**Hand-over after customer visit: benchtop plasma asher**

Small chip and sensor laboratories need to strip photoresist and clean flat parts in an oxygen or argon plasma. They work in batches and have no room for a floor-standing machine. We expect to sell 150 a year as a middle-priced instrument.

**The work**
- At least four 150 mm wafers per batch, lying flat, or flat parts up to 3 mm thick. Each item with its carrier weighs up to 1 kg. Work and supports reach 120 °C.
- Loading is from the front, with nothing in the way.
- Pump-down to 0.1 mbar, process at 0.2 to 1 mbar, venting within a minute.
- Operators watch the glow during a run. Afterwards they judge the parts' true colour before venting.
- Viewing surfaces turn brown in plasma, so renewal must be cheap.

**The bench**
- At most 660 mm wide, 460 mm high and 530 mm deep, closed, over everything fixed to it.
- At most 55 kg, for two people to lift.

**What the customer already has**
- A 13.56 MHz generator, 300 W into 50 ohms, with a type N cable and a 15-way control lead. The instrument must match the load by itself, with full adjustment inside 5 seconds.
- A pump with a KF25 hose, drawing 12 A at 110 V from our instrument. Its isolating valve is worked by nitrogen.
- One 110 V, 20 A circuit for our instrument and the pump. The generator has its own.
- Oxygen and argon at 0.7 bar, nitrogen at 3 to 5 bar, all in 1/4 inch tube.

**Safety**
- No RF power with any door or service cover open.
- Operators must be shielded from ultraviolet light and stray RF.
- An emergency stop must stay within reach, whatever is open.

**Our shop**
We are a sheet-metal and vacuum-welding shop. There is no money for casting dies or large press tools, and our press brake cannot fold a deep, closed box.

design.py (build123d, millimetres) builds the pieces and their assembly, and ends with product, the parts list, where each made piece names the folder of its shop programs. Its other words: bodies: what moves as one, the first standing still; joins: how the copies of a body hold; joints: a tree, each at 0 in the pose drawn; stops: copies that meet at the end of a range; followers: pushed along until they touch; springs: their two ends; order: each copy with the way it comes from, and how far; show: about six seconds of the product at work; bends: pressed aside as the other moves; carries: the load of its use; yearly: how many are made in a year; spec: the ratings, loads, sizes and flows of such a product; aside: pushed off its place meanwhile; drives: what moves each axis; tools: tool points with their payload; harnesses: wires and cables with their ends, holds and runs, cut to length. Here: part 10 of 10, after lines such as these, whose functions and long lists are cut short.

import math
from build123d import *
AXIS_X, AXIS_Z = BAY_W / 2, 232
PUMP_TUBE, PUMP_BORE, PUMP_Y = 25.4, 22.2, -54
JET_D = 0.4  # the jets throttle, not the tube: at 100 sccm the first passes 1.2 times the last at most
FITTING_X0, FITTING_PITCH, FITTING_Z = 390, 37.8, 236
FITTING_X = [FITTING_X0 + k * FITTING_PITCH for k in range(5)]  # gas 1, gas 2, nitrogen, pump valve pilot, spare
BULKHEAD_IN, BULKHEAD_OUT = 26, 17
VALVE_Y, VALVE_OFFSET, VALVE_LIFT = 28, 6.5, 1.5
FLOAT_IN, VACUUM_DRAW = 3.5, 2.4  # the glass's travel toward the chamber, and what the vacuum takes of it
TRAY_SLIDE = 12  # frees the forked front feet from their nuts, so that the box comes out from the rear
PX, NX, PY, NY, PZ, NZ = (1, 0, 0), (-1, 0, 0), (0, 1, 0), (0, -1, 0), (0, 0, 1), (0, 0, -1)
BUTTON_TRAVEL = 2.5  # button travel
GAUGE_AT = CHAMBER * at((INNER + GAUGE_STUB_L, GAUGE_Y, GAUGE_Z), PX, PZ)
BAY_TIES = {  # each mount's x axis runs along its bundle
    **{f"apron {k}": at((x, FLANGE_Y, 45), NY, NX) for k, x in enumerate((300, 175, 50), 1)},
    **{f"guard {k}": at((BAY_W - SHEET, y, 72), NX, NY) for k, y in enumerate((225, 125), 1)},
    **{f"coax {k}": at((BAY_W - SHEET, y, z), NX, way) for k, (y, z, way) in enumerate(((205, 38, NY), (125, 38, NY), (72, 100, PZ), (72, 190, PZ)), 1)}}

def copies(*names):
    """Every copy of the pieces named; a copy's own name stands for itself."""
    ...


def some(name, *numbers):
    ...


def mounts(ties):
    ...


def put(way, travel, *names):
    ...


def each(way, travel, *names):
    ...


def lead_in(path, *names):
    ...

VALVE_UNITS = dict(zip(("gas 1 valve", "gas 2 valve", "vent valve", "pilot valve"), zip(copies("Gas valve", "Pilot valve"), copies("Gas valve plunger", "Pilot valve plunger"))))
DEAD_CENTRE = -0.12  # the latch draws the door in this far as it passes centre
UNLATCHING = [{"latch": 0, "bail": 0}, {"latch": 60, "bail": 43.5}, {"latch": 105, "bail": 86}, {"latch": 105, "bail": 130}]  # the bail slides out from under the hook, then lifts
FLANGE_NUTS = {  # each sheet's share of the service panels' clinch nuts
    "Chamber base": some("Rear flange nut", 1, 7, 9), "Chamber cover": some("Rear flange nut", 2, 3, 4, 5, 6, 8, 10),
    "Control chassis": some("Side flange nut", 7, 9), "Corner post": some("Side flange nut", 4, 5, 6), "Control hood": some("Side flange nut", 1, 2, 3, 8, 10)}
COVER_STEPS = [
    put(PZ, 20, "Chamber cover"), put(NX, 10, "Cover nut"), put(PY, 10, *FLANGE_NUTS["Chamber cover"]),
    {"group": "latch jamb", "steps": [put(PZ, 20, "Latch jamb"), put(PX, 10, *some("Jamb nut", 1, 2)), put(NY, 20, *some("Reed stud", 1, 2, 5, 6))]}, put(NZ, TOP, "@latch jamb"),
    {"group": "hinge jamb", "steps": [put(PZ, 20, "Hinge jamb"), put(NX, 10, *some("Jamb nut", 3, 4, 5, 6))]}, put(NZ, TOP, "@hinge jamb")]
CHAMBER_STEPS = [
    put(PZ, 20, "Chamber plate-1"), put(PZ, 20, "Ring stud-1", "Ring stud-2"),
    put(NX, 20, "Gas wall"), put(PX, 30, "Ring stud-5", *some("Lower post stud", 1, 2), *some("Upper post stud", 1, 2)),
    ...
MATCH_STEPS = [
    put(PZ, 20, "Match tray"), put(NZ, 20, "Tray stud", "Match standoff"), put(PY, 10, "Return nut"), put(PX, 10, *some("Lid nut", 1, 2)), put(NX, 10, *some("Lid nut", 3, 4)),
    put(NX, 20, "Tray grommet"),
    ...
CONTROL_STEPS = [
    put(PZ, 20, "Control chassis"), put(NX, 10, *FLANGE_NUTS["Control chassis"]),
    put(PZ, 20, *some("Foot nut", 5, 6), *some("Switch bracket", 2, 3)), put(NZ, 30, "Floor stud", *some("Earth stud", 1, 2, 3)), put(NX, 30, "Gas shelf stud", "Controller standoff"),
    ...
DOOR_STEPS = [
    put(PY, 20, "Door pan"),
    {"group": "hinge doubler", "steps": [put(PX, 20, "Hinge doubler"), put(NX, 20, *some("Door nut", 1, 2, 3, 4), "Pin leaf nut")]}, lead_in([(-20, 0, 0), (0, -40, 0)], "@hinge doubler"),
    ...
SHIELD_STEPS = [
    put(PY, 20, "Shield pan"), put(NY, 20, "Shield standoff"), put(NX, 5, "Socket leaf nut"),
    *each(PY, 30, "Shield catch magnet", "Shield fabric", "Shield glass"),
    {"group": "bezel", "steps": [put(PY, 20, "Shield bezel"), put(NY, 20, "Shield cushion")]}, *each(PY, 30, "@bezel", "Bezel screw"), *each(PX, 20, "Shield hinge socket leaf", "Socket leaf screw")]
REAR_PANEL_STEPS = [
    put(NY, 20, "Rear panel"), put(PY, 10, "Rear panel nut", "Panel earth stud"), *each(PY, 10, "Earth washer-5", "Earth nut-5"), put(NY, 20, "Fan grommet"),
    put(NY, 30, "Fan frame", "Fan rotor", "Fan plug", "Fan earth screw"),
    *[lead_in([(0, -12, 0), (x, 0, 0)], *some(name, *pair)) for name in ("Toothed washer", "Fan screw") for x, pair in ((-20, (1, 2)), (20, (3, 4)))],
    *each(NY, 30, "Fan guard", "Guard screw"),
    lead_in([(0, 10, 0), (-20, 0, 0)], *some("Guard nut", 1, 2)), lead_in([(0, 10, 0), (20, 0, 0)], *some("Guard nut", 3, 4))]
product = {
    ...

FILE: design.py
    "order": [
        put(PZ, 20, "Chamber base"), put(PY, 10, *FLANGE_NUTS["Chamber base"]), put(PZ, 20, *some("Foot nut", 1, 2, 3, 4), "Switch bracket-1"), put(NZ, 20, "Base stud", "Earth stud-4"),
        put(PZ, 20, *some("Base nut", 1, 2)),  # set on a strip of the tray's sheet, and left so
        {"group": "cover", "steps": COVER_STEPS}, put(PZ, 120, "@cover"),
        put(NZ, 20, *some("Foot", 1, 2, 3, 4)), put(NZ, 20, *some("Foot screw", 1, 2, 3, 4)),
        *[lead_in([(0, -12, 0), (30, 0, 0), (0, -400, 0)], *parts) for parts in (["Door switch", "Shield switch"], some("Reed nut", 1, 2, 5, 6))],
        lead_in([(0, -30, 0), (0, 0, 100), (0, -370, 0)], *mounts(BAY_TIES)[:3]), lead_in([(-60, 0, 0), (0, 0, 10), (0, -250, 0)], *mounts(BAY_TIES)[3:]),
        {"group": "chamber", "steps": CHAMBER_STEPS}, lead_in([(0, -20, 0), (-12.5, 0, 19), (0, -400, 0)], "@chamber"), put(PY, 20, "Flange screw"), put(NZ, 20, "Leg screw"),
        {"group": "matching box", "steps": MATCH_STEPS}, lead_in([(0, -TRAY_SLIDE, 0), (0, 0, 19), (0, -340, 0)], "@matching box"),
        lead_in([(0, 0, 25), (0, -70, 0)], *some("Base nut", 3, 4)), *[lead_in([(0, 0, 90), (0, -70, 0)], part) for part in ("Earth washer-4", "Earth nut-4")],
        put(NY, 80, "RF strap", "Ground strap"), *each(NY, 80, "Return screw", "Ground washer", "Strap washer", "Strap spring washer", "Strap nut"),
        put(PX, 12, "Cover switch-1", "Cover switch plunger-1"), lead_in([(17, 0, 0), (0, 0, 45), (-30, 0, 0), (0, -60, 0)], *some("Switch screw", 1, 2)), put(NX, 15, *some("Switch nut", 1, 2)),
        *each(PX, 20, "Door hinge pin leaf", "Body hinge screw"),
        {"group": "control bay", "steps": CONTROL_STEPS}, put(PX, 110, "@control bay"), *each(PX, 20, "Bay washer", "Bay screw"),
        put(PY, 12, "Cover switch-2", "Cover switch plunger-2"), put(PY, 20, *some("Switch screw", 3, 4)), put(NY, 15, *some("Switch nut", 3, 4)),
        put(PX, 280, "Centering ring", "Centering ring seal"), put(PX, 280, "Gauge port", "Gauge head"),
        lead_in([(0, 0, 25), (0, -180, 0)], "Gauge clamp-1"), lead_in([(0, 0, -25), (0, -180, 0)], "Gauge clamp-2"), put(NY, 120, "Gauge clamp bolt"),
        put(PY, 30, "Gasket"), put(PY, 270, "Shelf"),
        {"group": "chamber door", "steps": DOOR_STEPS}, lead_in([(0, 0, 22), (0, 60, 0)], "@chamber door"),
        {"group": "shield", "steps": SHIELD_STEPS}, lead_in([(0, 0, 22), (0, 60, 0)], "@shield"),
        lead_in([(0, 4, 0), (-30, 0, 0)], "Latch base", "Latch lever", "Latch bail"),
        {**put(NX, 30, "Latch screw"), "aside": {"Latch lever-1": [-10, 50, 0]}},  # the lever is thrown open for its screws
        {"group": "rear panel", "steps": REAR_PANEL_STEPS}, put(NY, 80, "@rear panel"), put(NY, 20, "Rear panel screw"),
        *each(PX, 30, "Side panel", "Side panel screw")],
    "show": [
        {"move": {"shield door": 100}, "seconds": 0.6},
        {"move": {"shield door": 0}, "seconds": 0.5},
        {"move": {"door": DEAD_CENTRE}, "seconds": 0.1},
        *[{"move": pose, "seconds": 0.15, "steady": True} for pose in UNLATCHING[1:]],
        {"move": {"door": 125, "glass": FLOAT_IN}, "seconds": 0.8},
        {"move": {"shelf 2": 35, "shelf 3": 20, "shelf 4": 35}, "seconds": 0.5},  # as far as they lie on all four pegs; from there they are lifted out by hand
        {"move": {"shelf 2": 0, "shelf 3": 0, "shelf 4": 0}, "seconds": 0.5},
        {"move": {"door": DEAD_CENTRE, "glass": 0}, "seconds": 0.8},
        *[{"move": pose, "seconds": 0.15, "steady": True} for pose in UNLATCHING[-2::-1]],
        {"move": {"door": 0, "start key": BUTTON_TRAVEL, "pilot valve": VALVE_LIFT, "glass": VACUUM_DRAW, "fan": 360}, "seconds": 0.4, "steady": True},
        {"move": {"start key": 0, "gas 1 valve": VALVE_LIFT, "gas 2 valve": VALVE_LIFT, "tune": 70, "load": -50, "fan": 1440}, "seconds": 1.2, "steady": True}],
    "spec": {
        "grams": 50000,
        "size": [597, None, 452],
        "volts": 110, "watts": 2200,  # the 20 A supply; most of it is the pump's
        "mates": [["Pump flange-1", "KF25 flange", [AXIS_X, PUMP_Y, AXIS_Z], list(NY)], ["Gauge stub-1", "KF16 flange", list(GAUGE_AT.position), list(PX)], ["RF jack-1", "N jack"]],
        "vacuum": copies("Chamber plate", "Gas wall", "Gauge wall", "Chamber back", "Chamber flange", "Pump tube", "Pump flange", "Gauge stub", "Door glass"),
        "mbar": 0.05,
        "flows": [{"of": gas, "bar": bar, "in": [x, 2 - BULKHEAD_OUT, FITTING_Z], "out": [AXIS_X, PUMP_Y + 5, AXIS_Z], "open": {valve: VALVE_LIFT}, "shut": {valve: 0}, "bore": JET_D}
                  for (gas, bar), x, valve in zip((("oxygen", 0.7), ("argon", 0.7), ("nitrogen", 5)), FITTING_X, VALVE_UNITS)]
                 + [{"of": "nitrogen", "bar": 5, "in": [FITTING_X[2], 2 - BULKHEAD_OUT, FITTING_Z], "out": [FITTING_X[3], 2 - BULKHEAD_OUT, FITTING_Z],
                     "open": {"pilot valve": VALVE_LIFT}, "shut": {"pilot valve": 0}, "bore": 1}],
        "wetted": copies("Manifold", "Short tube", "Long tube", "Outlet tube", "Feed tube", "Gas port", "Jet ring", "Mouth frame", "Shelf", "Bus bar", "Baffle", "Baffle bush", "Liner pane", "Gasket"),
        "meets": ["O2 plasma", "Ar plasma", "N2"], "bar": 5, "wafer": 150, "range_c": [20, 120]}}
